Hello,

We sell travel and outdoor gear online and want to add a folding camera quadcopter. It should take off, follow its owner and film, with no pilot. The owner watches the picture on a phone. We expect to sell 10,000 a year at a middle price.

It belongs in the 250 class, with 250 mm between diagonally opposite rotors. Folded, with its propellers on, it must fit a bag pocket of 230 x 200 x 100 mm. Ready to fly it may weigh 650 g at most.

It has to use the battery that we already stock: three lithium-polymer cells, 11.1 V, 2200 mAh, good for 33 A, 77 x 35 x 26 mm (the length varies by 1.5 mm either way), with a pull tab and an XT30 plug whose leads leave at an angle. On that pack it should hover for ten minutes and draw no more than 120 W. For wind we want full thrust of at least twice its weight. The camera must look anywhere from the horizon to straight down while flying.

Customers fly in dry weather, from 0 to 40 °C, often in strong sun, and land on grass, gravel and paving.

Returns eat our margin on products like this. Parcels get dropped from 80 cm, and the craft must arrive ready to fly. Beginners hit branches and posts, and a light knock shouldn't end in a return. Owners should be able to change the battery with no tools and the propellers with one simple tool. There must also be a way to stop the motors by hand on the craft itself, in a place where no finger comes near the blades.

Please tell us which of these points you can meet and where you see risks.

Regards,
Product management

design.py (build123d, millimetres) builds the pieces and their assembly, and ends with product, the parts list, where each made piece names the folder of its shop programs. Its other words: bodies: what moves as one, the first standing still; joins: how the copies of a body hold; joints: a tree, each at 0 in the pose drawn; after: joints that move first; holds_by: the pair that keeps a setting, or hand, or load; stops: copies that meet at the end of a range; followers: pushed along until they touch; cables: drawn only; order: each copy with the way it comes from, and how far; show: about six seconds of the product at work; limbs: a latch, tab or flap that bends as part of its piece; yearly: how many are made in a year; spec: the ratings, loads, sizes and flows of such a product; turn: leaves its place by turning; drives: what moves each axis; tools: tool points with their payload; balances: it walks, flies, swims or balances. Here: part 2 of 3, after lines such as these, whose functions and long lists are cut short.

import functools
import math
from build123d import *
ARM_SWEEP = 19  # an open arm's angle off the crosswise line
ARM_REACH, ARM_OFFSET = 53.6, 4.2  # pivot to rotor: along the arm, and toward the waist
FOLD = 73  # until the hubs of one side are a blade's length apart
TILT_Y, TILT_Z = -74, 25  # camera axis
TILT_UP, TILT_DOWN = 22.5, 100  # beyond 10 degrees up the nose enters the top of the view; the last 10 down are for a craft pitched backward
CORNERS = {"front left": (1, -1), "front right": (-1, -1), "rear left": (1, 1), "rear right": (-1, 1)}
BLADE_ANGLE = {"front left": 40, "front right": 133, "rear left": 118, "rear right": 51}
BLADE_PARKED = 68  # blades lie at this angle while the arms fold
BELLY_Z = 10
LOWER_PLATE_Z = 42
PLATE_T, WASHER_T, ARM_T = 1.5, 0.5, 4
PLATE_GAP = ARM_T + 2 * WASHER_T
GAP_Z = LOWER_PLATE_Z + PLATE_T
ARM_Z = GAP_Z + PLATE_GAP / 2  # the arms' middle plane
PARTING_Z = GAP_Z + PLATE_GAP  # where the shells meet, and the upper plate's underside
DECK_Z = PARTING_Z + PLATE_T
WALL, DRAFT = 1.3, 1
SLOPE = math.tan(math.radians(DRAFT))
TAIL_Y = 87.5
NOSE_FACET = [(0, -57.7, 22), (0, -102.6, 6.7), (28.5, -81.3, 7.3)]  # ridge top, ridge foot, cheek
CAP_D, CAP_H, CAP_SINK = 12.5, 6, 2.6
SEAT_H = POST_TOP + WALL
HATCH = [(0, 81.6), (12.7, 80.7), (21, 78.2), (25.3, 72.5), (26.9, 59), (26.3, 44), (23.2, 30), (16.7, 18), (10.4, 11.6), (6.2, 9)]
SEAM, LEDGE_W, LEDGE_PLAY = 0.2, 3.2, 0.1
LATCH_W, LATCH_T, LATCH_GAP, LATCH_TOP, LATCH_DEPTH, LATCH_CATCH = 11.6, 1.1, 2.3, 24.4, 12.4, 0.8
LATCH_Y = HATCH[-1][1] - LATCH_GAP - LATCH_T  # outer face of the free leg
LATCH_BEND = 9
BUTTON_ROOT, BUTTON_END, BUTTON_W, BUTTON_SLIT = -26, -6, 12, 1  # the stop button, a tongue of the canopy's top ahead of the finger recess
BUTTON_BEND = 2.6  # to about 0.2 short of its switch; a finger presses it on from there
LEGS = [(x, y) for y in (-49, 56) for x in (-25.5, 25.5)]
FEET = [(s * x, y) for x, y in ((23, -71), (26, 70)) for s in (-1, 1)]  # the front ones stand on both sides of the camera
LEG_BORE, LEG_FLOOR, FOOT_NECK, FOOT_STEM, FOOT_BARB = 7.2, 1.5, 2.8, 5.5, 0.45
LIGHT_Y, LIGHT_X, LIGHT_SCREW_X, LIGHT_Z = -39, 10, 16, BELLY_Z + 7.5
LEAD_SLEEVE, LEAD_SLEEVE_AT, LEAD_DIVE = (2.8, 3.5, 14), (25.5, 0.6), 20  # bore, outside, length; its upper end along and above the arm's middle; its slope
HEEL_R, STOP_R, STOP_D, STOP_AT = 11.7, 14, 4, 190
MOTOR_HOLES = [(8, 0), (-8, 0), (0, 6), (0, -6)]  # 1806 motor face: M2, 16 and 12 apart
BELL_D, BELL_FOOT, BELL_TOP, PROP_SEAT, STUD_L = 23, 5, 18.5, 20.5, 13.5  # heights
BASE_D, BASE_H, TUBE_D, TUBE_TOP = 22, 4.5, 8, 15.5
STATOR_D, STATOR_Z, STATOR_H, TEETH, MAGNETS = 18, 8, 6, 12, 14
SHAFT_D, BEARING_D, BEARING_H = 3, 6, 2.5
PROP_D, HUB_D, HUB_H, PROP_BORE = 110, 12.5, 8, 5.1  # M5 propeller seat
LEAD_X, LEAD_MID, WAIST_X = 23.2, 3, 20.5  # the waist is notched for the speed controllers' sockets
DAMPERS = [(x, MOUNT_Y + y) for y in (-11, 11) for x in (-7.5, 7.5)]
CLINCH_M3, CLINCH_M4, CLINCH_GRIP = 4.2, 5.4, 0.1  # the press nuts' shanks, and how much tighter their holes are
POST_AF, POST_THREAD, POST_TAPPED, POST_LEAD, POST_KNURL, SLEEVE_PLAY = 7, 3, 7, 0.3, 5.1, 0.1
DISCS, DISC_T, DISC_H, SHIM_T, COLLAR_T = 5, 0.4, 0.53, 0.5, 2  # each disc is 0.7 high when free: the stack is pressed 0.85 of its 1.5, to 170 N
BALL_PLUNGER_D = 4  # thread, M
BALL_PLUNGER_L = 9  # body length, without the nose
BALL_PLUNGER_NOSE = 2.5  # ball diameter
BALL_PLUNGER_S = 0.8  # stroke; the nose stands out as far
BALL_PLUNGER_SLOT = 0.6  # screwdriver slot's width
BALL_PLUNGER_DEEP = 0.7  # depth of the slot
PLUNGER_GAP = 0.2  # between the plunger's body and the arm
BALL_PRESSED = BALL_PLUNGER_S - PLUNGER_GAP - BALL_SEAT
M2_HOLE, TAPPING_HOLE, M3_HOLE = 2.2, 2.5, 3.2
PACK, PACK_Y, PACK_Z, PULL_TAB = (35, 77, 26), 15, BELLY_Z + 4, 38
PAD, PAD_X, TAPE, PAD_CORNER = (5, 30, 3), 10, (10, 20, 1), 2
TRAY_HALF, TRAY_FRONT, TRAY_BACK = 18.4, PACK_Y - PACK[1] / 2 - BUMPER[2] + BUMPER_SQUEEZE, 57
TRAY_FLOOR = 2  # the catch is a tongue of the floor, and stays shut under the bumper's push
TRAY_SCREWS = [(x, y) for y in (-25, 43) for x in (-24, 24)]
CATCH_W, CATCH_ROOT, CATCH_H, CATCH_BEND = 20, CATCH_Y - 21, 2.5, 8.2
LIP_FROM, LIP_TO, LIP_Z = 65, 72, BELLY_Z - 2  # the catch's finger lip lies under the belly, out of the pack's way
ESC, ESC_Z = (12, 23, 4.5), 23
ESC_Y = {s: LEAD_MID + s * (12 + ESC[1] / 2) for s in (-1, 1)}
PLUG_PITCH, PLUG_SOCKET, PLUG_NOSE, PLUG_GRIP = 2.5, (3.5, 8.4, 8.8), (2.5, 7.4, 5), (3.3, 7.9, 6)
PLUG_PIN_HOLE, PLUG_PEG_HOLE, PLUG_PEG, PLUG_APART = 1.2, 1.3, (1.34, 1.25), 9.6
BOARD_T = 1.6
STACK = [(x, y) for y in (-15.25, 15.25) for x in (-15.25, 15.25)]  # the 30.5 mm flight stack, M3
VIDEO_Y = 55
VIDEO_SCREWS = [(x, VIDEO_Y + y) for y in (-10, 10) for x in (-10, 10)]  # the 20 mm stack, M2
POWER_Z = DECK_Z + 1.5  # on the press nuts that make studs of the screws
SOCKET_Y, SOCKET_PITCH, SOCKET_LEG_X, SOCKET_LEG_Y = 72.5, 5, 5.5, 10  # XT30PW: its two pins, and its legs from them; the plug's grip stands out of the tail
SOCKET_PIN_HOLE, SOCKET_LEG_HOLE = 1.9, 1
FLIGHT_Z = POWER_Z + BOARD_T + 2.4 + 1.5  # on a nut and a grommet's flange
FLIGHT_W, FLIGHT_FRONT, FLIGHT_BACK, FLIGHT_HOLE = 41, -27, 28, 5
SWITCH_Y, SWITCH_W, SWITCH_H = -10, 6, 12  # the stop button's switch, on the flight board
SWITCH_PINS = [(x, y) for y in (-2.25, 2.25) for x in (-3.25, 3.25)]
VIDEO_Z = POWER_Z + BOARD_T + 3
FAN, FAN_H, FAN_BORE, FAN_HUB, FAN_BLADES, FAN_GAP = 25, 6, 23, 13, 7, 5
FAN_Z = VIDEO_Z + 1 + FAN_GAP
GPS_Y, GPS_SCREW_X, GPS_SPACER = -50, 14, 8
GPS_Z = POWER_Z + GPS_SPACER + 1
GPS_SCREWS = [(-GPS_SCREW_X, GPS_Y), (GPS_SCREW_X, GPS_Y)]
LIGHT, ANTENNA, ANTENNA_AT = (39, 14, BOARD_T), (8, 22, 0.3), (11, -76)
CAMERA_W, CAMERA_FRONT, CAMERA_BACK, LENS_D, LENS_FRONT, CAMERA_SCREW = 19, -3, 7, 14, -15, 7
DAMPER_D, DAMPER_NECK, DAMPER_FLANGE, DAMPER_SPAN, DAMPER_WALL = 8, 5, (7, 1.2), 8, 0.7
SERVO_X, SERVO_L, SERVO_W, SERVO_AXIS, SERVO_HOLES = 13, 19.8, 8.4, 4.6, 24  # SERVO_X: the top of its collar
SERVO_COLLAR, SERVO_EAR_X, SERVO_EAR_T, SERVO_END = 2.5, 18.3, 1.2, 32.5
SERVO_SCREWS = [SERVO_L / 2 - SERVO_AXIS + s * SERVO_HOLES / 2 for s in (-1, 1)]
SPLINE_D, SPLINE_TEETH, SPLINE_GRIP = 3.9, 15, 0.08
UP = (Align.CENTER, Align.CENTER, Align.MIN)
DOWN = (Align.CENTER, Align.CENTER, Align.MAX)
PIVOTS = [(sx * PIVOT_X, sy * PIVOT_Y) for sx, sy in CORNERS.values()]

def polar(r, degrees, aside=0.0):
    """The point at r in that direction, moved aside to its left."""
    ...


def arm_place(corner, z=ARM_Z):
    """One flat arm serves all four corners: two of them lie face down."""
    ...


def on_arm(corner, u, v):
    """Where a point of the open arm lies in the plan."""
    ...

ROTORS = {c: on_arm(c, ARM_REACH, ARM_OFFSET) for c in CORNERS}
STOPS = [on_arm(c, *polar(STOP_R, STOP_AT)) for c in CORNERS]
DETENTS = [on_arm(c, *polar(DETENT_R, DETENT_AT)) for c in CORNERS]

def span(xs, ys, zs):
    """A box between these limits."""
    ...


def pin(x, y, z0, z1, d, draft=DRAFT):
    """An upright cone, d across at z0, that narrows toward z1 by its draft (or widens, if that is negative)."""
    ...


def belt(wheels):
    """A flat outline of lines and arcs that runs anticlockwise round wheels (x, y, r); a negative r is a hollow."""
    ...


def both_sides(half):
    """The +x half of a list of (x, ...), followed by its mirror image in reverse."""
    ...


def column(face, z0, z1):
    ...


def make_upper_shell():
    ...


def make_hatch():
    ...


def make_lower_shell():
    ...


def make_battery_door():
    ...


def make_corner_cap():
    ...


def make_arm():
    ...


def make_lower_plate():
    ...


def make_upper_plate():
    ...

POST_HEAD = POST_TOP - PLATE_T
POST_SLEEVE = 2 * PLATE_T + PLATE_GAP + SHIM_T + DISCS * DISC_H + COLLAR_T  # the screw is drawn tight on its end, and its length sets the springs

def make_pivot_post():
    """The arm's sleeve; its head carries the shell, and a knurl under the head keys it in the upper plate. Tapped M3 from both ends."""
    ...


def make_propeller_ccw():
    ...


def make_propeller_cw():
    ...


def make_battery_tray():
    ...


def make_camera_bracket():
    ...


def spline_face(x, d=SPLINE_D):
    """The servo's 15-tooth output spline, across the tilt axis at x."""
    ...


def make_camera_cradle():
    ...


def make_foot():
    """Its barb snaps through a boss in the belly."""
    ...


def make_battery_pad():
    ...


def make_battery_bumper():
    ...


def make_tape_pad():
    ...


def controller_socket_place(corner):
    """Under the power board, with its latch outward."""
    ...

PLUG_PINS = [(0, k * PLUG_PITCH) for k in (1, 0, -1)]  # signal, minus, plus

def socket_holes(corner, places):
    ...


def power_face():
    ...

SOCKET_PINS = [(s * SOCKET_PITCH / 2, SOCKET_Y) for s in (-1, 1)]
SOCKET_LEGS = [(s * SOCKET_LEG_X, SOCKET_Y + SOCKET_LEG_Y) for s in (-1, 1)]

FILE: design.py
def make_power_board():
    holes = {M3_HOLE: STACK, M2_HOLE: VIDEO_SCREWS, SOCKET_PIN_HOLE: SOCKET_PINS, SOCKET_LEG_HOLE: SOCKET_LEGS,
             PLUG_PIN_HOLE: [p for c in CORNERS for p in socket_holes(c, PLUG_PINS)], PLUG_PEG_HOLE: [p for c in CORNERS for p in socket_holes(c, [PLUG_PEG])]}
    with BuildPart() as board:
        extrude(power_face(), amount=BOARD_T, dir=(0, 0, 1))
        for d, places in holes.items():
            with Locations(*places):
                Hole(d / 2)
    return board.part


def flight_face():
    return belt(both_sides([(FLIGHT_W / 2 - 2, FLIGHT_FRONT + 2, 2), (FLIGHT_W / 2 - 2, FLIGHT_BACK - 2, 2)]))


def make_flight_board():
    with BuildPart() as board:
        extrude(flight_face(), amount=BOARD_T, dir=(0, 0, 1))
        with Locations(*STACK):
            Hole(FLIGHT_HOLE / 2)
        with Locations(*[(x, SWITCH_Y + y) for x, y in SWITCH_PINS]):
            Hole(SOCKET_LEG_HOLE / 2)
    return board.part


LIGHT_SCREWS = [(-LIGHT_SCREW_X, 0), (LIGHT_SCREW_X, 0)]


def light_face():
    return belt(both_sides([(LIGHT[0] / 2 - 2, s * (LIGHT[1] / 2 - 2), 2) for s in (-1, 1)]))


def make_light_board():
    with BuildPart() as board:
        extrude(light_face(), amount=LIGHT[2], dir=(0, 0, 1))
        with Locations(*LIGHT_SCREWS):
            Hole(TAPPING_HOLE / 2)
    return board.part


# ---- Bought parts
def make_screw(d, length, head):
    """head: "cap" ISO 4762, "button" ISO 7380, "pan" ISO 7045 or "tapping"."""
    r = d / 2
    tip = [(0, -length), (0.2, -length), (r, 0.8 * d - length)] if head == "tapping" else [(0, -length), (0.76 * r, -length), (r, 0.12 * d - length)]
    rim, high, edge, flat = {"cap": (0.95 * d, d, 0.9 * d, 0.875 * d), "button": (0.95 * d, 0.55 * d, 0.25, 0.39 * d), "pan": (d, 0.8 * d, 0.36 * d, 0.6 * d),
                             "tapping": (0.955 * d, 0.83 * d, 0.48 * d, 0.63 * d)}[head]
    with BuildPart() as screw:
        with BuildSketch(Plane.XZ):
            with BuildLine():
                Polyline((flat, high), (0, high), *tip, (r, 0), (rim, 0), (rim, edge))
                SagittaArc((rim, edge), (flat, high), -0.14 * (rim - flat))
            make_face()
        revolve(axis=Axis.Z)
        with BuildSketch(Plane.XY.offset(high)):
            if head in ("cap", "button"):
                RegularPolygon(0.75 if d < 3 else 1, 6, major_radius=False)
            else:
                Rectangle(d, 0.25 * d)
                Rectangle(0.25 * d, d)
        extrude(amount=-0.55 * high, mode=Mode.SUBTRACT)
    return screw.part


def make_nut(d, flats, high, collar=0.0):
    """A hexagon nut; with a collar, a nylon-insert nut."""
    with BuildPart() as nut:
        with BuildSketch():
            RegularPolygon(flats / 2, 6, major_radius=False)
        extrude(amount=high)
        with BuildSketch(Plane.XZ):
            Polygon((0, 0), (flats / 2, 0), (0.6 * flats, 0.07 * flats), (0.6 * flats, high - 0.07 * flats), (flats / 2, high), (0, high), align=None)
        revolve(axis=Axis.Z, mode=Mode.INTERSECT)
        if collar:
            with Locations((0, 0, high)):
                Cone(0.47 * flats, 0.4 * flats, collar, align=UP)
        if d:
            Hole(d / 2)
    return nut.part


def make_dome_nut():
    with BuildPart() as nut:
        add(make_nut(0, 8, 4))
        with BuildSketch(Plane.XZ):
            with Locations((0, 4)):
                Rectangle(3.8, 6, align=(Align.MIN, Align.MIN))
            fillet(vertices().group_by(Axis.Y)[-1].sort_by(Axis.X)[-1], 3.6)
        revolve(axis=Axis.Z)
        Cylinder(2.5, 6.5, align=UP, mode=Mode.SUBTRACT)
    return nut.part


def make_ring(bore, outside, high):
    """A washer, spacer or sleeve."""
    with BuildPart() as ring:
        Cylinder(outside / 2, high, align=UP)
        Hole(bore / 2)
    return ring.part


def make_press_nut(d, shank, outside, high):
    with BuildPart() as nut:
        Cylinder(outside / 2, high, align=UP)
        Cylinder(shank / 2, 0.9, align=DOWN)
        Hole(d / 2)
    return nut.part


def make_disc_spring():
    """DIN 2093 B 10, at its working height."""
    with BuildPart() as disc:
        with BuildSketch(Plane.XZ):
            Polygon((5, 0), (5, DISC_T), (2.6, DISC_H), (2.6, DISC_H - DISC_T), align=None)
        revolve(axis=Axis.Z)
    return disc.part


def make_grommet(hole, bore, outside):
    """For a 1.5 mm panel, whose upper face lies on z = 0."""
    with BuildPart() as grommet:
        with Locations((0, 0, 0.75), (0, 0, -2.25)):
            Cylinder(outside / 2, 1.5)
        fillet(grommet.edges().filter_by(GeomType.CIRCLE), 0.6)
        Cylinder(hole / 2, 1.5, align=DOWN)
        Hole(bore / 2)
    return grommet.part


def make_camera_damper():
    """A hollow ball with a neck and a flange at each end; the origin is its middle."""
    r, neck, half, (flange, thick) = DAMPER_D / 2, DAMPER_NECK / 2, DAMPER_SPAN / 2, DAMPER_FLANGE
    shoulder, bore, end = flange / 2 - 0.3, neck - 1, half + PLATE_T + thick
    with BuildPart() as damper:
        with BuildSketch(Plane.XZ):
            with BuildLine():
                ThreePointArc((shoulder, -half), (r, 0), (shoulder, half))
                ThreePointArc((neck, 1 - half), (r - DAMPER_WALL, 0), (neck, half - 1))
                for s in (-1, 1):
                    Polyline([(x, s * z) for x, z in ((shoulder, half), (neck, half), (neck, half + PLATE_T), (flange / 2, half + PLATE_T), (neck, end), (bore, end), (bore, half - 1), (neck, half - 1))])
            make_face()
        revolve(axis=Axis.Z)
    return damper.part


def make_ball_plunger_body():
    r = BALL_PLUNGER_NOSE / 2
    lip = 0.12 * r
    mouth = math.sqrt(r * r - max(0, r - BALL_PLUNGER_S - lip) ** 2) + 0.02
    with BuildPart() as body:
        with Locations((0, 0, -BALL_PLUNGER_L / 2)):
            Cylinder(BALL_PLUNGER_D / 2, BALL_PLUNGER_L)
        chamfer(body.edges().filter_by(GeomType.CIRCLE), 0.08 * BALL_PLUNGER_D)
        with Locations((0, 0, -lip / 2)):
            Cylinder(mouth, lip, mode=Mode.SUBTRACT)  # rolled in, keeps the ball
        with Locations((0, 0, -lip - 0.3 * BALL_PLUNGER_L)):
            Cylinder(r + 0.05, 0.6 * BALL_PLUNGER_L, mode=Mode.SUBTRACT)  # room for the spring
        with Locations((0, 0, BALL_PLUNGER_DEEP / 2 - BALL_PLUNGER_L)):
            Box(2 * BALL_PLUNGER_D, BALL_PLUNGER_SLOT, BALL_PLUNGER_DEEP, mode=Mode.SUBTRACT)
    return body.part


def make_ball_plunger_ball():
    with BuildPart() as ball:
        with Locations((0, 0, BALL_PLUNGER_S - BALL_PLUNGER_NOSE / 2)):
            Sphere(BALL_PLUNGER_NOSE / 2)
    return ball.part


BEARINGS_Z = (2, TUBE_TOP - BEARING_H)


def make_motor_base():
    with BuildPart() as base:
        with BuildSketch():
            Circle(BASE_D / 2)
            with PolarLocations(BASE_D / 2 - 0.5, 4, 45):
                Circle(3.6, mode=Mode.SUBTRACT)  # open between the four arms
        extrude(amount=BASE_H)
        Cylinder(TUBE_D / 2, TUBE_TOP, align=UP)
        Hole(SHAFT_D / 2 + 0.8)
        Cylinder(BEARING_D / 2, BEARINGS_Z[0] + BEARING_H, align=UP, mode=Mode.SUBTRACT)
        with Locations((0, 0, TUBE_TOP)):
            Hole(BEARING_D / 2, BEARING_H)
        with Locations(*MOTOR_HOLES):
            Hole(1)
    return base.part


def make_motor_stator():
    with BuildPart() as stator:
        with BuildSketch(Plane.XY.offset(STATOR_Z)):
            Circle(STATOR_D / 2)
            Circle(STATOR_D / 2 - 0.6, mode=Mode.SUBTRACT)
            with PolarLocations(STATOR_D / 2, TEETH, 180 / TEETH):
                Rectangle(2, 1, mode=Mode.SUBTRACT)
            with PolarLocations(6.6, TEETH):
                Rectangle(4, 1.2)
            Circle(TUBE_D / 2 + 1)
            Circle(TUBE_D / 2, mode=Mode.SUBTRACT)
        extrude(amount=STATOR_H)
    return stator.part


def make_motor_windings():
    with BuildPart() as windings:
        with BuildSketch(Plane.XY.offset(STATOR_Z - 1.6)):
            with PolarLocations(6.7, TEETH):
                Trapezoid(3.6, 3, 80, rotation=90)
        extrude(amount=STATOR_H + 3.2)
        with BuildSketch(Plane.XY.offset(STATOR_Z - 1.6)):  # the wires from coil to coil
            Circle(5.6)
            Circle(4.6, mode=Mode.SUBTRACT)
        extrude(amount=1)
        with BuildSketch(Plane.XY.offset(STATOR_Z)):
            with PolarLocations(6.6, TEETH):
                Rectangle(4, 1.2)
        extrude(amount=STATOR_H, mode=Mode.SUBTRACT)
    return windings.part


def make_motor_magnets():
    """The steel ring with its magnets."""
    with BuildPart() as ring:
        with BuildSketch(Plane.XY.offset(BELL_FOOT)):
            Circle(BELL_D / 2)
            Circle(BELL_D / 2 - 0.9, mode=Mode.SUBTRACT)
        extrude(amount=BELL_TOP - BELL_FOOT - 3)
        with BuildSketch(Plane.XY.offset(STATOR_Z - 0.5)):
            with PolarLocations(STATOR_D / 2 + 1.05, MAGNETS):
                Rectangle(1.6, 3.2)
        extrude(amount=STATOR_H + 1)
    return ring.part


def make_motor_bell():
    """The bell's spoked top with its shaft, retaining clip and M5 propeller stud."""
    r, shaft, low = BELL_D / 2, SHAFT_D / 2 - 0.02, BELL_TOP - 3
    with BuildPart() as bell:
        with BuildSketch(Plane.XZ):
            Polygon((0, 0.5), (shaft, 0.5), (shaft, 1.4), (2.4, 1.4), (2.4, 1.95), (shaft, 1.95), (shaft, TUBE_TOP + 0.05), (2, TUBE_TOP + 0.05), (2, BELL_TOP - 1.5),
                    (r - 1.6, BELL_TOP - 1.5), (r - 1, low), (r, low), (r, BELL_TOP - 0.8), (r - 0.8, BELL_TOP), (5.5, BELL_TOP), (5.5, PROP_SEAT), (2.5, PROP_SEAT),
                    (2.5, PROP_SEAT + STUD_L - 0.5), (2, PROP_SEAT + STUD_L), (0, PROP_SEAT + STUD_L), align=None)
        revolve(axis=Axis.Z)
        with BuildSketch(Plane.XY.offset(BELL_TOP)):
            for k in range(4):
                SlotArc(Edge.make_circle(8, start_angle=90 * k + 27, end_angle=90 * k + 63), 3.6)
        extrude(amount=-1.5, mode=Mode.SUBTRACT)
    return bell.part


def make_servo_case():
    """Its output points to -x along the tilt axis."""
    mid, top = SERVO_L / 2 - SERVO_AXIS, SERVO_X + SERVO_COLLAR
    with BuildPart() as case:
        with BuildSketch(Plane.YZ.offset(top)):
            with Locations((mid, 0)):
                RectangleRounded(SERVO_L, SERVO_W, 0.6)
        extrude(amount=SERVO_END - top)
        with BuildSketch(Plane.YZ.offset(SERVO_EAR_X)):
            with Locations((mid, 0)):
                RectangleRounded(SERVO_HOLES + 4, SERVO_W, 1)
            with Locations(*[(y, 0) for y in SERVO_SCREWS]):
                Circle(1.15, mode=Mode.SUBTRACT)
        extrude(amount=SERVO_EAR_T)
        with BuildSketch(Plane.YZ.offset(SERVO_X)):
            Circle(4)
            with Locations((5, 0)):
                Circle(2.2)
            Circle(SPLINE_D / 2 + 0.05, mode=Mode.SUBTRACT)
        extrude(amount=SERVO_COLLAR)
    return case.part


def make_servo_output():
    with BuildPart() as output:
        extrude(spline_face(SERVO_X - 3), amount=3, dir=(1, 0, 0))
        with Locations(Plane.YZ.offset(SERVO_X)):
            Cylinder(SPLINE_D / 2, SERVO_COLLAR - 0.05, align=UP)
    return output.part


CAMERA_SCREWS = [(s * CAMERA_SCREW, s * CAMERA_SCREW) for s in (-1, 1)]


def make_camera():
    with BuildPart() as camera:
        with BuildSketch(Plane.XZ.offset(-CAMERA_BACK)):
            RectangleRounded(CAMERA_W, CAMERA_W, 1.5)
            with Locations(*CAMERA_SCREWS):
                Circle(1, mode=Mode.SUBTRACT)
        extrude(amount=CAMERA_BACK - CAMERA_FRONT)
        with BuildSketch():  # the M12 lens in its holder
            with BuildLine():
                Polyline((0, LENS_FRONT + 0.2), (0, CAMERA_FRONT), (LENS_D / 2, CAMERA_FRONT), (LENS_D / 2, -7), (6, -7), (6, LENS_FRONT + 4), (LENS_D / 2, LENS_FRONT + 4),
                         (LENS_D / 2, LENS_FRONT + 0.5), (LENS_D / 2 - 0.5, LENS_FRONT), (5.6, LENS_FRONT), (4.5, LENS_FRONT + 1.4))
                TangentArc((0, LENS_FRONT + 0.2), (4.5, LENS_FRONT + 1.4), tangent=(1, 0))
            make_face()
        revolve(axis=Axis.Y)
        add(span((-2.5, 2.5), (CAMERA_BACK, CAMERA_BACK + 2.4), (-2, 3)))  # the angled coax plug on its back
    return camera.part


def make_battery():
    with BuildPart() as pack:
        Box(*PACK, align=UP)
        fillet(pack.edges().filter_by(Axis.Y), 3)
        fillet(pack.faces().filter_by(Axis.Y).edges(), 1)
        with Locations((0, (PACK[1] + PULL_TAB) / 2, 14)):
            Box(14, PULL_TAB, 0.4)  # pull tab
        with Locations((0, PACK[1] / 2, 7)):
            Box(12.4, 8, 5.8, mode=Mode.SUBTRACT)  # the balance socket, JST-XH
    return pack.part


def make_battery_socket():
    """XT30PW; the origin lies on the board's face, between its two pins."""
    with BuildPart() as socket:
        add(span((-4.95, 4.95), (4.1, 13.1), (0, 5.2)))
        add(span((-4.2, 4.2), (7.1, 14), (0.7, 4.5)) - span((3.2, 5), (7, 15), (3.5, 5)), mode=Mode.SUBTRACT)  # keyed by one corner
        for x, y in SOCKET_PINS:
            add([pin(x, 0, 3.4, -BOARD_T - 0.8, SOCKET_PIN_HOLE - 0.1, 0), span((x - 0.6, x + 0.6), (0, 4.2), (2, 3.2))])
        for x, y in SOCKET_LEGS:
            add([pin(x, y - SOCKET_Y, 2, -BOARD_T - 0.8, SOCKET_LEG_HOLE - 0.1, 0), span((x * 0.8, x * 1.03), (y - SOCKET_Y - 1, y - SOCKET_Y + 1), (0, 1.5))])
    return socket.part


def make_battery_plug():
    with BuildPart() as plug:
        add(span((-5.1, 5.1), (13.1, 20), (0, 5.2)))
        fillet(plug.edges().filter_by(Axis.Y), 0.8)
        add(span((-4.22, 4.22), (7.3, 13.1), (0.68, 4.52)) - span((3.2, 5), (7, 15), (3.5, 5)))
    return plug.part


def plug_nose(key, socket=False):
    """It enters upward from z = 0; its socket is a little tighter and deeper. One corner is cut off as a key: key = 1 for the supply, -1 for a motor."""
    x, y, z = PLUG_NOSE[0] / 2 - 0.01 * socket, PLUG_NOSE[1] / 2 - 0.01 * socket, PLUG_NOSE[2] + 0.2 * socket
    return column(Face(Wire.make_polygon([(-x, -key * y), (x, -key * y), (x, key * y), (0.8 - x, key * y), (-x, key * (y - 0.8))])), 0, z)


def make_plug(key):
    x, y, z = PLUG_GRIP
    with BuildPart() as plug:
        Box(x, y, z, align=DOWN)
        add(plug_nose(key))
        add([span((0, x / 2 + 2), (-1.5, 1.5), (-3, -2)), span((x / 2 + 1.2, x / 2 + 2), (-1.5, 1.5), (-z + 1, 3))])  # the latch
    return plug.part


def make_controller_socket():
    """It hangs under z = 0."""
    x, y, z = PLUG_SOCKET
    with BuildPart() as socket:
        Box(x, y, z, align=DOWN)
        add(span((0, 4.6), (-2.6, 2.6), (-z, 4.5 - z)))  # the latch's shroud
        add([plug_nose(1, True).moved(Pos(0, 0, -z)), span((x / 2, 3.9), (-1.7, 1.7), (-z, 3.5 - z))], mode=Mode.SUBTRACT)
        add([pin(*p, 0, BOARD_T + 1.5, PLUG_PIN_HOLE - 0.1, 0) for p in PLUG_PINS] + [pin(*PLUG_PEG, -1, BOARD_T, PLUG_PEG_HOLE - 0.1, 0)])
    return socket.part


MOTOR_SOCKET = Plane((0, ESC[1] / 2, ESC[2] / 2), x_dir=(0, 0, 1), z_dir=(0, -1, 0)).location  # in the speed controller's outer end


def make_speed_controller():
    with BuildPart() as controller:
        Box(*ESC, align=UP)
        fillet(controller.edges().filter_by(Axis.Y), 0.9)
        add(MOTOR_SOCKET * plug_nose(-1, True), mode=Mode.SUBTRACT)
    return controller.part


def make_stop_switch():
    """A tactile switch with a tall stem; the origin lies on the board's face."""
    with BuildPart() as switch:
        Box(SWITCH_W, SWITCH_W, 3.5, align=UP)
        Cylinder(1.75, SWITCH_H, align=UP)
        add([pin(x, y, 2, -BOARD_T - 0.8, SOCKET_LEG_HOLE - 0.1, 0) for x, y in SWITCH_PINS])
    return switch.part


def make_video_module():
    with BuildPart() as module:
        with BuildSketch():
            RectangleRounded(27, 26, 2)
            with Locations(*[(x, y - VIDEO_Y) for x, y in VIDEO_SCREWS]):
                Circle(1.1, mode=Mode.SUBTRACT)
        extrude(amount=1)
        Box(12, 22, 2.8, align=UP)  # processor under its finned heat spreader
        with GridLocations(2.8, 1, 5, 1):
            Box(0.8, 22, FAN_GAP + 0.7, align=UP)
        with Locations((-10, 0), (10, 0)):
            Box(4.5, 12, 3.9, align=UP)  # sockets
    return module.part


def make_fan_frame():
    with BuildPart() as frame:
        with BuildSketch():
            RectangleRounded(FAN, FAN, 2)
            Circle(FAN_BORE / 2, mode=Mode.SUBTRACT)
            with Locations(*[(x, y - VIDEO_Y) for x, y in VIDEO_SCREWS]):
                Circle(M2_HOLE / 2, mode=Mode.SUBTRACT)
        extrude(amount=FAN_H)
        with BuildSketch():  # the motor's base on three struts
            Circle(FAN_HUB / 2)
            with PolarLocations(FAN_BORE / 4, 3):
                Rectangle(FAN_BORE / 2 + 0.6, 2)
        extrude(amount=1.2)
    return frame.part


def make_fan_rotor():
    low, high = 1.5, FAN_H - 0.4
    with BuildPart() as rotor:
        with Locations((0, 0, (low + high) / 2)):
            with PolarLocations(FAN_BORE / 4 + 2.5, FAN_BLADES):
                Box(5.2, 5, 0.5, rotation=(35, 0, 0))
            Cylinder(FAN_HUB / 2, high - low)
    return rotor.part


def make_satellite_module():
    """The board's upper face lies on z = 0, the ceramic patch above it."""
    with BuildPart() as module:
        with BuildSketch():
            RectangleRounded(2 * GPS_SCREW_X + 6, 22, 2)
            with Locations((-GPS_SCREW_X, 0), (GPS_SCREW_X, 0)):
                Circle(1.2, mode=Mode.SUBTRACT)
        extrude(amount=-1)
        with BuildSketch():
            RectangleRounded(18, 18, 1.5)
        extrude(amount=4)
        add([span((-6, 6), (-9, 3), (-3.2, 0)), span((-17, -12.5), (-10.5, -2.5), (-3.9, 0))])  # receiver can and socket
    return module.part


def make_antenna():
    with BuildPart() as antenna:
        Box(*ANTENNA, align=UP)
    return antenna.part


def antenna_place(side):
    """Flat against the inside of a facet of the nose."""
    top, foot, cheek = map(Vector, NOSE_FACET)
    n = (foot - top).cross(cheek - top).normalized()
    x, y = ANTENNA_AT
    z = top.Z - (WALL + n.X * x + n.Y * (y - top.Y)) / n.Z
    return Plane((side * x, y, PARTING_Z + z), x_dir=(n.Z, 0, -side * n.X), z_dir=(-side * n.X, -n.Y, -n.Z)).location


def tray_side(corner, out):
    """A place on the tray's side wall, out from it; its y points away from the waist."""
    sx, sy = CORNERS[corner]
    x = TRAY_HALF + WALL + (ESC_Z - PACK_Z + TRAY_FLOOR) * SLOPE
    return Plane((sx * x, ESC_Y[sy], ESC_Z), x_dir=Vector(sx * SLOPE, 0, 1) * -sx * sy, z_dir=(sx, 0, -SLOPE)).offset(out).location


def sleeve_place(corner):
    """The upper end of the sleeve in an arm's slot; its z points down the leads."""
    (sx, sy), (u, z), (level, down) = CORNERS[corner], LEAD_SLEEVE_AT, polar(1, LEAD_DIVE)
    x, y = polar(-level, ARM_SWEEP)
    return Plane((*on_arm(corner, u, ARM_OFFSET), ARM_Z + z), x_dir=(sy * y, -sx * x, 0), z_dir=(sx * x, sy * y, -down)).location


def at(places, z, down=False):
    return [Location((x, y, z), (180 * down, 0, 0)) for x, y in places]


def motor_place(corner):
    return Location((*ROTORS[corner], ARM_Z + ARM_T / 2), (0, 0, ARM_SWEEP * math.prod(CORNERS[corner])))


def rotor_place(corner, z=0.0):
    return Location((*ROTORS[corner], ARM_Z + ARM_T / 2 + z), (0, 0, BLADE_ANGLE[corner]))


CCW, CW = ("front right", "rear left"), ("front left", "rear right")
TILT = Pos(0, TILT_Y, TILT_Z)
ARM_UNDER = ARM_Z - ARM_T / 2
DOOR = Pos(0, TAIL_Y, PARTING_Z) * Rot(-DRAFT, 0, 0) * Pos(0, -TAIL_Y, -PARTING_Z)  # it leans with the tail's draft
BUMPER_PLACE = Plane((0, TRAY_FRONT - PACK[2] / 2 * SLOPE, PACK_Z + PACK[2] / 2), x_dir=(1, 0, 0), z_dir=(0, 1, SLOPE)).location
BATTERY_SOCKET = Location((0, SOCKET_Y, POWER_Z), (0, 180, 0))
DISCS_Z = LOWER_PLATE_Z - SHIM_T  # the top of the spring stacks
SLEEVE_END = DECK_Z - POST_SLEEVE

if __name__ == "__main__":
    arm, post, cap, foot, tape, antenna = make_arm(), make_pivot_post(), make_corner_cap(), make_foot(), make_tape_pad(), make_antenna()
    base, stator, windings, magnets, bell = make_motor_base(), make_motor_stator(), make_motor_windings(), make_motor_magnets(), make_motor_bell()
    bearing, dome_nut, controller = make_ring(SHAFT_D, BEARING_D, BEARING_H), make_dome_nut(), make_speed_controller()
    ccw, cw, plunger, ball, spring = make_propeller_ccw(), make_propeller_cw(), make_ball_plunger_body(), make_ball_plunger_ball(), make_disc_spring()
    m2x8, m2x12 = make_screw(2, 8, "cap"), make_screw(2, 12, "cap")
    pan5, pan12, pan20 = (make_screw(2, length, "pan") for length in (5, 12, 20))
    m3x5, m3x6, m3x10, m3x16 = (make_screw(3, length, "button") for length in (5, 6, 10, 16))
    short_screw, long_screw = make_screw(2.2, 6.5, "tapping"), make_screw(2.2, 16, "tapping")
    m2_lock, m3_lock, m3_nut, m4_thin = make_nut(2, 4, 1.6, 0.6), make_nut(3, 5.5, 2.4, 1.6), make_nut(3, 5.5, 2.4), make_nut(4, 7, 2)
    m2_press, m3_press, m4_press = make_press_nut(2, CLINCH_M3, 6.3, 1.5), make_press_nut(3, CLINCH_M3, 6.3, 1.5), make_press_nut(4, CLINCH_M4, 7.9, 2)
    thrust, shim, collar, wide_washer = make_ring(5.1, 10.5, WASHER_T), make_ring(5, 10, SHIM_T), make_ring(5.2, 8, COLLAR_T), make_ring(3.2, 9, 0.8)
    stop, plate_spacer = make_ring(2.2, STOP_D, PLATE_GAP), make_ring(2.7, 5, PLATE_GAP)
    video_spacer, fan_spacer, satellite_spacer = (make_ring(2.2, 4, high) for high in (3, FAN_GAP, GPS_SPACER))
    damper, grommet, sleeve, pad = make_camera_damper(), make_grommet(FLIGHT_HOLE, 3, 8), make_ring(*LEAD_SLEEVE), make_battery_pad()
    socket, supply_plug, motor_plug = make_controller_socket(), make_plug(1), make_plug(-1)
    assembly = Compound(children=[
        Pos(0, 0, LOWER_PLATE_Z) * make_lower_plate(),  # Lower plate-1
        Pos(0, 0, PARTING_Z) * make_upper_plate(),  # Upper plate-1
        Pos(0, 0, PARTING_Z) * make_upper_shell(),  # Upper shell-1
        Pos(0, 0, PARTING_Z) * make_hatch(),  # Hatch-1
        Location() * make_lower_shell(),  # Lower shell-1
        DOOR * make_battery_door(),  # Battery door-1
        *[p * cap for p in at(PIVOTS, PARTING_Z + SEAT_H)],  # Corner cap
        *[p * m3x10 for p in at(PIVOTS, PARTING_Z + SEAT_H + CAP_H - CAP_SINK)],  # Cap screw
        *[p * foot for p in at(FEET, BELLY_Z)],  # Foot
        *[p * m3_press for p in at(LEGS, GAP_Z)],  # Leg nut
        *[p * m3x5 for p in at(LEGS, LOWER_PLATE_Z - LEG_FLOOR, True)],  # Leg screw
        *[arm_place(c) * arm for c in CORNERS],  # Arm
        *[sleeve_place(c) * sleeve for c in CORNERS],  # Lead sleeve
        *[p * post for p in at(PIVOTS, DECK_Z)],  # Pivot post
        *[p * thrust for z in (GAP_Z, PARTING_Z - WASHER_T) for p in at(PIVOTS, z)],  # Thrust washer
        *[p * shim for p in at(PIVOTS, DISCS_Z)],  # Pivot shim
        *[p * spring for k in range(DISCS) for p in at(PIVOTS, DISCS_Z - (k + k % 2) * DISC_H, k % 2 == 0)],  # Disc spring
        *[p * collar for p in at(PIVOTS, SLEEVE_END)],  # Pivot collar
        *[p * wide_washer for p in at(PIVOTS, SLEEVE_END, True)],  # Pivot washer
        *[p * m3x6 for p in at(PIVOTS, SLEEVE_END - 0.8, True)],  # Pivot screw
        *[p * stop for p in at(STOPS, GAP_Z)],  # Stop post
        *[p * m2x12 for p in at(STOPS, LOWER_PLATE_Z, True)],  # Stop screw
        *[p * m2_lock for p in at(STOPS, DECK_Z)],  # Stop nut
        *[p * m4_press for p in at(DETENTS, LOWER_PLATE_Z, True)],  # Plunger nut
        *[p * m4_thin for p in at(DETENTS, LOWER_PLATE_Z - 2, True)],  # Plunger lock nut
        *[p * plunger for p in at(DETENTS, ARM_UNDER - PLUNGER_GAP)],  # Plunger body
        *[p * ball for p in at(DETENTS, ARM_UNDER - PLUNGER_GAP - BALL_PRESSED)],  # Plunger ball
        *[motor_place(c) * base for c in CORNERS],  # Motor base
        *[motor_place(c) * stator for c in CORNERS],  # Motor stator
        *[motor_place(c) * windings for c in CORNERS],  # Motor windings
        *[motor_place(c) * Pos(0, 0, z) * bearing for z in BEARINGS_Z for c in CORNERS],  # Motor bearing
        *[rotor_place(c) * magnets for c in CORNERS],  # Motor magnet ring
        *[rotor_place(c) * bell for c in CCW],  # Motor bell CCW
        *[rotor_place(c) * bell for c in CW],  # Motor bell CW
        *[motor_place(c) * p * m2x8 for c in CORNERS for p in at(MOTOR_HOLES, -ARM_T, True)],  # Motor screw
        *[rotor_place(c, PROP_SEAT) * ccw for c in CCW],  # Propeller CCW
        *[rotor_place(c, PROP_SEAT) * cw for c in CW],  # Propeller CW
        *[rotor_place(c, PROP_SEAT + HUB_H) * dome_nut for c in CCW],  # Bright nut
        *[rotor_place(c, PROP_SEAT + HUB_H) * dome_nut for c in CW],  # Dark nut
        Location() * make_battery_tray(),  # Battery tray-1
        *[p * plate_spacer for p in at(TRAY_SCREWS, GAP_Z)],  # Plate spacer
        *[p * long_screw for p in at(TRAY_SCREWS, DECK_Z)],  # Tray screw
        *[p * pad for p in at([(-PAD_X, PACK_Y), (PAD_X, PACK_Y)], LOWER_PLATE_Z - PAD[2])],  # Battery pad
        BUMPER_PLACE * make_battery_bumper(),  # Battery bumper-1
        Pos(0, PACK_Y, PACK_Z) * make_battery(),  # Battery-1
        BATTERY_SOCKET * make_battery_socket(),  # Battery socket-1
        BATTERY_SOCKET * make_battery_plug(),  # Battery plug-1
        *[tray_side(c, 0) * tape for c in CORNERS],  # Tape pad
        *[tray_side(c, TAPE[2]) * controller for c in CORNERS],  # Speed controller
        *[controller_socket_place(c) * socket for c in CORNERS],  # Controller socket
        *[controller_socket_place(c) * Pos(0, 0, -PLUG_SOCKET[2]) * supply_plug for c in CORNERS],  # Controller plug
        *[tray_side(c, TAPE[2]) * MOTOR_SOCKET * motor_plug for c in CORNERS],  # Motor plug
        *[p * m3x16 for p in at(STACK, PARTING_Z, True)],  # Stack screw
        *[p * m3_press for p in at(STACK, DECK_Z)],  # Stack press nut
        Pos(0, 0, POWER_Z) * make_power_board(),  # Power board-1
        *[p * m3_nut for p in at(STACK, POWER_Z + BOARD_T)],  # Stack nut
        *[p * grommet for p in at(STACK, FLIGHT_Z + 1.5)],  # Stack grommet
        Pos(0, 0, FLIGHT_Z) * make_flight_board(),  # Flight board-1
        Pos(0, SWITCH_Y, FLIGHT_Z + BOARD_T) * make_stop_switch(),  # Stop switch-1
        *[p * m3_lock for p in at(STACK, FLIGHT_Z + 3)],  # Stack lock nut
        *[p * pan20 for p in at(VIDEO_SCREWS, FAN_Z + FAN_H)],  # Video screw
        *[p * m2_press for p in at(VIDEO_SCREWS, DECK_Z)],  # Video press nut
        *[p * video_spacer for p in at(VIDEO_SCREWS, POWER_Z + BOARD_T)],  # Video spacer
        Pos(0, VIDEO_Y, VIDEO_Z) * make_video_module(),  # Video module-1
        *[p * fan_spacer for p in at(VIDEO_SCREWS, VIDEO_Z + 1)],  # Fan spacer

        Pos(0, VIDEO_Y, FAN_Z) * make_fan_frame(),  # Fan frame-1
        Pos(0, VIDEO_Y, FAN_Z) * make_fan_rotor(),  # Fan rotor-1
        *[p * m2_press for p in at(GPS_SCREWS, DECK_Z)],  # Satellite press nut
        *[p * satellite_spacer for p in at(GPS_SCREWS, POWER_Z)],  # Satellite spacer
        Pos(0, GPS_Y, GPS_Z) * make_satellite_module(),  # Satellite module-1
        *[p * pan12 for p in at(GPS_SCREWS, GPS_Z)],  # Satellite screw
        *[antenna_place(s) * antenna for s in (-1, 1)],  # Antenna
        Location((0, LIGHT_Y, LIGHT_Z + LIGHT[2]), (0, 180, 0)) * make_light_board(),  # Light board-1
        *[p * short_screw for p in at([(-LIGHT_SCREW_X, LIGHT_Y), (LIGHT_SCREW_X, LIGHT_Y)], LIGHT_Z + LIGHT[2])],  # Light screw
        *[p * damper for p in at(DAMPERS, PARTING_Z - DAMPER_SPAN / 2)],  # Camera damper
        TILT * make_camera_bracket(),  # Camera bracket-1
        TILT * make_servo_case(),  # Servo case-1
        TILT * make_servo_output(),  # Servo output-1
        *[TILT * Location((SERVO_EAR_X + SERVO_EAR_T, y, 0), (0, 90, 0)) * short_screw for y in SERVO_SCREWS],  # Servo screw
        TILT * make_camera_cradle(),  # Camera cradle-1
        TILT * make_camera(),  # Camera-1
        *[TILT * Location((x, CAMERA_FRONT - WALL, z), (90, 0, 0)) * pan5 for x, z in CAMERA_SCREWS],  # Camera screw
    ])


def copies(name, count=4):
    return [f"{name}-{k + 1}" for k in range(count)]


def made(folder, material, finish, **more):
    return {"folder": folder, "material": material, "finish": finish, **more}


def bought(name, material, finish, grams, **more):
    return {"bought": name, "material": material, "finish": finish, "grams": grams, **more}


def thread(d, pitch, start, end, male=False, **more):
    return {"male": male, "d": d, "pitch": pitch, "from": list(start), "to": list(end), **more}


def rotor_parts(corner):
    """The bell, propeller and nut of a corner."""
    names, pair = (("Motor bell CCW", "Propeller CCW", "Bright nut"), CCW) if corner in CCW else (("Motor bell CW", "Propeller CW", "Dark nut"), CW)
    return [f"{name}-{pair.index(corner) + 1}" for name in names]


NUMBER = {c: k + 1 for k, c in enumerate(CORNERS)}
STATORS = {c: [f"Motor base-{k}", f"Motor stator-{k}", f"Motor windings-{k}", f"Motor bearing-{k}", f"Motor bearing-{k + 4}"] for c, k in NUMBER.items()}
MOTOR_SCREWS = {c: copies("Motor screw", 16)[4 * k - 4:4 * k] for c, k in NUMBER.items()}
FOLD_WAY = {c: -sx * sy for c, (sx, sy) in CORNERS.items()}  # 1: the arm folds anticlockwise seen from above


def parked(corner, fold=FOLD):
    """The rotor's angle at which its blades lie lengthwise once the arm has folded so far."""
    lie = BLADE_PARKED if CORNERS[corner][0] > 0 else 180 - BLADE_PARKED
    turn = (lie - FOLD_WAY[corner] * FOLD - BLADE_ANGLE[corner] + 90) % 180 - 90
    return (turn + FOLD_WAY[corner] * (FOLD - fold)) * (1 if corner in CCW else -1)


def from_above(*names, travel=30):
    return {"put": list(names), "from": [0, 0, 1], "travel": travel}


def from_below(*names, travel=30):
    return {"put": list(names), "from": [0, 0, -1], "travel": travel}


def from_side(way, *names, travel=30):
    return {"put": list(names), "from": list(way), "travel": travel}


def wire(d, colour, *stations):
    """stations: (body, point, direction)."""
    return {"d": d, "finish": f"{colour} rubber", "through": [[body, [round(v, 2) for v in p], [round(v, 3) for v in way]] for body, p, way in stations]}


def motor_lead(corner, k):
    """From the windings along the arm, down through the sleeve in its slot, past the pivot in a free loop and round a leg to the plug."""
    (sx, sy), arm, step = CORNERS[corner], f"{corner} arm", k - 1
    (ux, uy), plug = polar(-1, ARM_SWEEP), (tray_side(corner, TAPE[2]) * MOTOR_SOCKET * Pos(0, 0, -PLUG_GRIP[2])).position

    def along(u, v, z, dip=0.0):
        return arm, (*on_arm(corner, u, ARM_OFFSET + v), ARM_Z + z), (sx * ux, sy * uy, -dip)

    def in_sleeve(z):
        plane = Plane(sleeve_place(corner) * Pos(*polar(0.75, 120 * step - 90), z))
        return arm, plane.origin, plane.z_dir
    return wire(1.3, "black", along(ARM_REACH - BASE_D / 2, 1.3 * step, 3), along(35, 0.9 * step, 3 + 0.7 * (step == 0), 0.1), in_sleeve(0), in_sleeve(LEAD_SLEEVE[2]),
                ("frame", (sx * 35, plug.Y + sy * 11, ESC_Z + 1.5 + 1.4 * step), (0, -sy, 0)),
                ("frame", (sx * 29, plug.Y + sy * 5.5, ESC_Z + 0.5 + 2 * step), (-sx, 0, 0)),
                ("frame", (plug.X, plug.Y, ESC_Z + PLUG_PITCH * step), (0, -sy, 0)))


def controller_lead(corner, k):
    """A quarter turn from the speed controller's inner end up into its plug."""
    sy, (x, y) = CORNERS[corner][1], socket_holes(corner, PLUG_PINS)[k]
    end = ESC_Y[sy] - sy * ESC[1] / 2
    z = ESC_Z + sy * (y - LEAD_MID) - PLUG_APART / 2
    return frame_wire(*((1, "white"), (1.5, "black"), (1.5, "red"))[k], ((x, end, z), (0, -sy, 0)), ((x, y, z + abs(end - y)), Z), ((x, y, POWER_Z - PLUG_SOCKET[2] - PLUG_GRIP[2]), Z))


def frame_wire(d, colour, *stations):
    return wire(d, colour, *[("frame", p, way) for p, way in stations])


def harness(colours, *stations):
    """28 AWG wires side by side at the plugs' 1 mm pitch. stations: (point, direction), and the way across them if that isn't x."""
    def beside(k, point, way, across=(1, 0, 0)):
        return tuple(Vector(point) + Vector(across) * (k - (len(colours) - 1) / 2)), way
    return [frame_wire(0.8, colour, *[beside(k, *station) for station in stations]) for k, colour in enumerate(colours)]


X, Y, Z, NX, NY, NZ = (1, 0, 0), (0, 1, 0), (0, 0, 1), (-1, 0, 0), (0, -1, 0), (0, 0, -1)
PLUG_Z = FLIGHT_Z + BOARD_T + 1.5  # the middle of the flight board's sockets
BLUE, CARBON = "#3fb4dc plastic", "#1c1c1e plastic"
MOTOR = "brushless outrunner motor 1806, 2300 KV, 11.1 V 8 A, M5 stud (sold in right- and left-hand pairs)"
SERVO = "hobby servo sub-micro 4.3 g, 5 V, 0.075 N m, 15-tooth spline, travel 130 degrees or more"
PLUNGER = "ball plunger M4 x 9, slot, steel, heavy spring 12 to 18 N"
FAN_UNIT = "fan 25 x 25 x 6, 5 V 0.4 W"
STUD = ((0, 0, PROP_SEAT), (0, 0, PROP_SEAT + STUD_L))
HATCH_AXIS = [0, HATCH[0][1] - SEAM, PARTING_Z + 22.3]

product = {
    "name": "Folding follow-me camera quadcopter",
    "yearly": 10000,
    "pieces": {
        "Lower plate": made("lower_plate", "phenolic laminate", CARBON),
        "Upper plate": made("upper_plate", "phenolic laminate", CARBON),
        "Arm": made("arm", "phenolic laminate", CARBON),
        "Upper shell": made("upper_shell", "ASA", BLUE),
        "Lower shell": made("lower_shell", "ASA", BLUE),
        "Hatch": made("hatch", "ASA", BLUE),
        "Battery door": made("battery_door", "ASA", BLUE),
        "Corner cap": made("corner_cap", "PA6-GF30", "black plastic"),
        "Foot": made("foot", "TPU", "black rubber"),
        "Pivot post": made("pivot_post", "cold-heading steel C10C", "zinc steel", threads=[thread(3, 0.5, (0, 0, z), (0, 0, z + way * POST_TAPPED)) for z, way in ((POST_HEAD, -1), (-POST_SLEEVE, 1))]),
        "Propeller CCW": made("propeller_ccw", "PA6-GF30", "#2b2c2e plastic"),
        "Propeller CW": made("propeller_cw", "PA6-GF30", "#2b2c2e plastic"),
        "Battery tray": made("battery_tray", "PC-ABS", "black plastic"),
        "Camera bracket": made("camera_bracket", "PC-ABS", "black plastic"),
        "Camera cradle": made("camera_cradle", "acetal (POM)", "black plastic"),
        "Battery pad": made("battery_pad", "foam", "dark grey foam"),  # soft polyurethane, 15 kPa at a quarter's squeeze, faced with slick PET film that runs on to the plate as a lead-in
        "Battery bumper": made("battery_bumper", "foam", "dark grey foam"),  # firm polyurethane, 40 kPa: 8 N against the pads' 3 N of drag
        "Tape pad": made("tape_pad", "foam", "dark grey foam"),
        "Power board": made("power_board", "FR4", "black plastic"),
        "Flight board": made("flight_board", "FR4", "black plastic"),
        "Light board": made("light_board", "FR4", "white plastic"),
        "Motor base": bought(MOTOR, "aluminium 7075", "black anodised", 3.2, threads=[thread(2, 0.4, (x, y, 0), (x, y, BASE_H)) for x, y in MOTOR_HOLES]),
        "Motor stator": bought(MOTOR, "silicon steel", "dark grey steel", 4),
        "Motor windings": bought(MOTOR, "copper", "copper", 2.8),
        "Motor bearing": bought(MOTOR, "bearing steel", "hardened steel", 0.3),  # MR63ZZ, 3 x 6 x 2.5
        "Motor magnet ring": bought(MOTOR, "steel and NdFeB", "blackened steel", 5.2),
        "Motor bell CCW": bought(MOTOR, "aluminium and steel", "black anodised", 3.2, threads=[thread(5, 0.8, *STUD, male=True)]),
        "Motor bell CW": bought(MOTOR, "aluminium and steel", "black anodised", 3.2, threads=[thread(5, 0.8, *STUD, male=True, left=True)]),
        "Bright nut": bought("propeller dome nut M5, right-hand", "aluminium", "plain aluminium", 0.85, threads=[thread(5, 0.8, (0, 0, 0), (0, 0, 6))]),
        "Dark nut": bought("propeller dome nut M5, left-hand", "aluminium", "dark grey anodised", 0.85, threads=[thread(5, 0.8, (0, 0, 0), (0, 0, 6), left=True)]),
        "Speed controller": bought("brushless speed controller 12 A, 7.4 to 14.8 V, sleeved, with motor socket", "FR4 in shrink sleeve", "#b01e1e plastic", 6),
        "Controller socket": bought("Nano-Fit board socket, 3 ways, 8 A, black key", "LCP and brass", "black plastic", 0.5),
        "Controller plug": bought("Nano-Fit latching plug, 3 ways, 8 A, black key", "pa6 and brass", "black plastic", 0.4),
        "Motor plug": bought("Nano-Fit latching plug, 3 ways, 8 A, natural key", "pa6 and brass", "white plastic", 0.4),
        "Lead sleeve": bought("silicone sleeve 2.8 x 3.5, 14 long", "silicone", "black rubber", 0.06, flexible=True),
        "Battery": bought("lithium polymer pack 3S 11.1 V 2200 mAh 15C, with protection, thermistor and balance socket", "lithium polymer", "#55585c plastic", 135),
        "Battery socket": bought("XT30PW board socket, 30 A peak", "pa6 and brass", "black plastic", 1.3),
        "Battery plug": bought("XT30 plug with angled lead exit, 30 A peak", "pa6 and brass", "black plastic", 1),
        "Stop switch": bought("tactile switch 6 x 6 x 12, through-hole", "pa6 and brass", "black plastic", 0.4),
        "Video module": bought("Wi-Fi video and tracking module, 5 V 2 W, with heat spreader and fan socket", "FR4 and aluminium", "black anodised", 9),
        "Fan frame": bought(FAN_UNIT, "pbt", "black plastic", 2.8),
        "Fan rotor": bought(FAN_UNIT, "pbt", "black plastic", 1.2),
        "Satellite module": bought("GPS and compass module, 5 V 0.2 W, 18 mm patch", "FR4 and ceramic", "#b59a78 plastic", 9),
        "Antenna": bought("self-adhesive film antenna 2.4 GHz", "polyimide", "black plastic", 0.3),
        "Camera": bought("HD camera 19 mm, 5 V 0.5 W, M12 lens", "pc and glass", "black plastic", 11,
                         threads=[thread(2, 0.4, (x, CAMERA_FRONT, z), (x, CAMERA_BACK, z)) for x, z in CAMERA_SCREWS]),
        "Servo case": bought(SERVO, "pa6, glass-filled", "#27408b plastic", 4.1),
        "Servo output": bought(SERVO, "pom", "white plastic", 0.2),
        "Plunger body": bought(PLUNGER, "mild steel", "blackened steel", 0.67, threads=[thread(4, 0.7, (0, 0, -9), (0, 0, 0), male=True)]),
        "Plunger ball": bought(PLUNGER, "hardened steel", "hardened steel", 0.064),
        "Disc spring": bought("disc spring DIN 2093 B, 10 x 5.2 x 0.4, 209 N", "spring steel 51CrV4", "phosphated, dark grey", 0.18, flexible=True),
        "Thrust washer": bought("vulcanised fibre washer 5.1 x 10.5 x 0.5", "vulcanised fibre", "black plastic", 0.04),
        "Pivot shim": bought("shim ring 5 x 10 x 0.5, steel, DIN 988", "spring steel", "plain steel", 0.23),
        "Pivot collar": bought("steel spacer M5 x 2, bore 5.2, outside 8", "mild steel", "zinc steel", 0.46),
        "Pivot washer": bought("large or penny washer ISO7093 M3, 9 x 0.8, zinc steel", "mild steel", "zinc steel", 0.35),
        "Stop post": bought("steel spacer M2 x 5, bore 2.2, outside 4", "mild steel", "zinc steel", 0.34),
        "Plate spacer": bought("round spacer M2.5 x 5, bore 2.7, outside 5, nylon", "pa6", "black plastic", 0.08),
        **dict.fromkeys(("Video press nut", "Satellite press nut"), bought("press nut M2, 6.3 x 1.5, shank 4.2", "mild steel", "zinc steel", 0.4, threads=[thread(2, 0.4, (0, 0, 1.5), (0, 0, -0.9))])),
        **{name: bought(f"round spacer M2 x {high}, bore 2.2, outside 4, nylon", "pa6", "natural white nylon", high / 100)
           for name, high in (("Video spacer", 3), ("Fan spacer", FAN_GAP), ("Satellite spacer", GPS_SPACER))},
        # Four balls of 1 N/mm carry 21 g at 70 Hz, and pass a ninth of the rotors' 223 Hz
        "Camera damper": bought("hollow damping ball 8 x 8 for 5 mm holes in 1.5 mm plates, silicone 30 Shore A, 1 N/mm", "silicone", "black rubber", 0.27, flexible=True),
        "Stack grommet": bought("rubber grommet for a 5 mm hole, 5 x 3, 1.5 mm panel", "rubber", "black rubber", 0.19, flexible=True),
        "Cap screw": {"bought": "ISO7380 M3x10", "finish": "blackened steel"},
        **{name: {"bought": size} for size, names in {
            "ISO7380 M3x5": ("Leg screw",), "ISO7380 M3x6": ("Pivot screw",), "ISO7380 M3x16": ("Stack screw",), "ISO4762 M2x8": ("Motor screw",), "ISO4762 M2x12": ("Stop screw",),
            "ISO7045 M2x5": ("Camera screw",), "ISO7045 M2x12": ("Satellite screw",), "ISO7045 M2x20": ("Video screw",), "TAPPING 2.2x16": ("Tray screw",), "TAPPING 2.2x6.5": ("Light screw", "Servo screw"),
            "ISO4032 M3": ("Stack nut",), "ISO10511 M3": ("Stack lock nut",), "ISO10511 M2": ("Stop nut",), "ISO4035 M4": ("Plunger lock nut",),
            "CLINCH M3": ("Leg nut", "Stack press nut"), "CLINCH M4": ("Plunger nut",)}.items() for name in names},
    },
    "bodies": {
        "frame": ["Lower plate-1"],
        **{f"{c} arm": [f"Arm-{k}", f"Lead sleeve-{k}", *STATORS[c], *MOTOR_SCREWS[c]] for c, k in NUMBER.items()},
        **{f"{c} rotor": [*rotor_parts(c), f"Motor magnet ring-{k}"] for c, k in NUMBER.items()},
        **{f"{c} ball": [f"Plunger ball-{k}"] for c, k in NUMBER.items()},
        "camera": ["Camera cradle-1", "Camera-1", "Servo output-1", *copies("Camera screw", 2)],
        "fan": ["Fan rotor-1"],
    },
    "joins": [
        *[[nut, "Lower plate-1", "press"] for nut in copies("Leg nut") + copies("Plunger nut")],
        *[[nut, "Upper plate-1", "press"] for nut in copies("Stack press nut") + copies("Video press nut") + copies("Satellite press nut", 2)],
        *[[post, "Upper plate-1", "press"] for post in copies("Pivot post")],
        *[[damper, other, "snap"] for damper in copies("Camera damper") for other in ("Upper plate-1", "Camera bracket-1")],
        *[[f"Lead sleeve-{k}", f"Arm-{k}", "press"] for k in NUMBER.values()],  # squeezed in the slot, it grips the leads
        *[[grommet, "Flight board-1", "snap"] for grommet in copies("Stack grommet")],
        *[[foot, "Lower shell-1", "snap"] for foot in copies("Foot")],
        *[[f"Tape pad-{k}", other, "glue"] for k in NUMBER.values() for other in ("Battery tray-1", f"Speed controller-{k}")],
        *[[antenna, "Upper shell-1", "glue"] for antenna in copies("Antenna", 2)],
        *[[pad, "Lower plate-1", "glue"] for pad in copies("Battery pad", 2)],
        ["Battery bumper-1", "Battery tray-1", "glue"],
        ["Battery-1", "Battery tray-1", "snap"],
        ["Battery door-1", "Lower shell-1", "snap"],
        ["Hatch-1", "Upper shell-1", "snap"],  # no hinge: with its latch pressed it tips up on its tongues and comes right off
        *[[socket, "Power board-1", "solder"] for socket in ["Battery socket-1"] + copies("Controller socket")],
        *[[f"{plug}-{k}", f"{socket}-{k}", "press"] for k in NUMBER.values()
          for plug, socket in (("Controller plug", "Controller socket"), ("Motor plug", "Speed controller"))],  # held by sprung contacts and a latch
        ["Stop switch-1", "Flight board-1", "solder"],
        ["Battery plug-1", "Battery socket-1", "press"],  # held by its sprung contacts and pulled by hand
        ["Servo output-1", "Camera cradle-1", "press"],  # pushed on: the teeth carry the torque, and the bracket's cheek keeps it there
    ],
    "joints": [
        # The disc springs hold an arm by the friction of its two fibre washers, 0.4 N m; the ball adds 0.2 N m at each end. In a crash the arm folds rather than breaks
        *[{"name": f"{c} fold", "type": "hinge", "on": "frame", "moves": f"{c} arm", "at": [*PIVOTS[k - 1], ARM_Z], "axis": [0, 0, FOLD_WAY[c]], "range": [0, FOLD],
           "after": {f"{c} rotor": parked(c)}, "holds_by": [f"Thrust washer-{k}", f"Arm-{k}"]} for c, k in NUMBER.items()],
        *[{"name": f"{c} rotor", "type": "hinge", "on": f"{c} arm", "moves": f"{c} rotor", "at": [*ROTORS[c], ARM_Z + ARM_T / 2 + STATOR_Z],
           "axis": [0, 0, 1 if c in CCW else -1]} for c in CORNERS],
        *[{"name": f"{c} detent", "type": "slide", "on": "frame", "moves": f"{c} ball", "at": [*DETENTS[k - 1], ARM_UNDER - PLUNGER_GAP], "axis": [0, 0, -1],
           "range": [-BALL_PRESSED, BALL_PLUNGER_S - BALL_PRESSED]} for c, k in NUMBER.items()],
        {"name": "camera tilt", "type": "hinge", "on": "frame", "moves": "camera", "at": [0, TILT_Y, TILT_Z], "axis": [1, 0, 0], "range": [-TILT_UP, TILT_DOWN]},
        {"name": "fan", "type": "hinge", "on": "frame", "moves": "fan", "at": [0, VIDEO_Y, FAN_Z + FAN_H / 2], "axis": [0, 0, 1]},
    ],
    "limbs": [
        {"name": "latch", "of": "Hatch-1", "box": [[-LATCH_W, LATCH_Y - 2, LATCH_TOP - LATCH_DEPTH + 1.5], [LATCH_W, LATCH_Y + LATCH_T + 0.6, LATCH_TOP + 1]],
         "at": [0, LATCH_Y + 0.8, PARTING_Z + LATCH_TOP - LATCH_DEPTH + 1.5], "axis": [-1, 0, 0], "range": [0, LATCH_BEND]},
        {"name": "stop button", "of": "Upper shell-1", "box": [[-BUTTON_W / 2 - 0.2, BUTTON_ROOT + 1, 20], [BUTTON_W / 2 + 0.2, BUTTON_END + 0.2, 26]],
         "at": [0, BUTTON_ROOT + 1, PARTING_Z + 23], "axis": [-1, 0, 0], "range": [0, BUTTON_BEND]},
        {"name": "battery catch", "of": "Battery tray-1", "box": [[-CATCH_W / 2 - 0.5, CATCH_ROOT + 1, LIP_Z - 1], [CATCH_W / 2 + 0.5, LIP_TO + 1, PACK_Z + CATCH_H + 1]],
         "at": [0, CATCH_ROOT + 1, PACK_Z - TRAY_FLOOR / 2], "axis": [-1, 0, 0], "range": [0, CATCH_BEND]},
    ],
    "stops": [{"joint": f"{c} fold", "at": end, "between": [f"Arm-{k}", f"Stop post-{k}"]} for c, k in NUMBER.items() for end in (0, FOLD)],
    "followers": [{"joint": f"{c} detent", "between": [f"Plunger ball-{k}", f"Arm-{k}"], "toward": -1} for c, k in NUMBER.items()],
    # 2300 rpm/V gives 4.15 N mm an ampere. Hover: 1.3 N a rotor, 13,400 rpm, 0.012 N m, 3.2 A. Full: 3.2 N, 21,000 rpm, 0.03 N m, 7.2 A,
    # to which the flight board limits a fresh pack. The motors' ratings hold in their propellers' wash.
    "drives": [
        *[{"joint": f"{c} rotor", "by": [f"Motor base-{k}", rotor_parts(c)[0]], "rated": 0.02, "peak": 0.03, "speed": 126000, "brake": False} for c, k in NUMBER.items()],
        {"joint": "camera tilt", "by": ["Servo case-1", "Servo output-1"], "rated": 0.025, "peak": 0.075, "speed": 60, "brake": False},
    ],
    "tools": [{"on": "Camera-1", "at": [0, TILT_Y + LENS_FRONT, TILT_Z], "payload_kg": 0}],
    "balances": True,
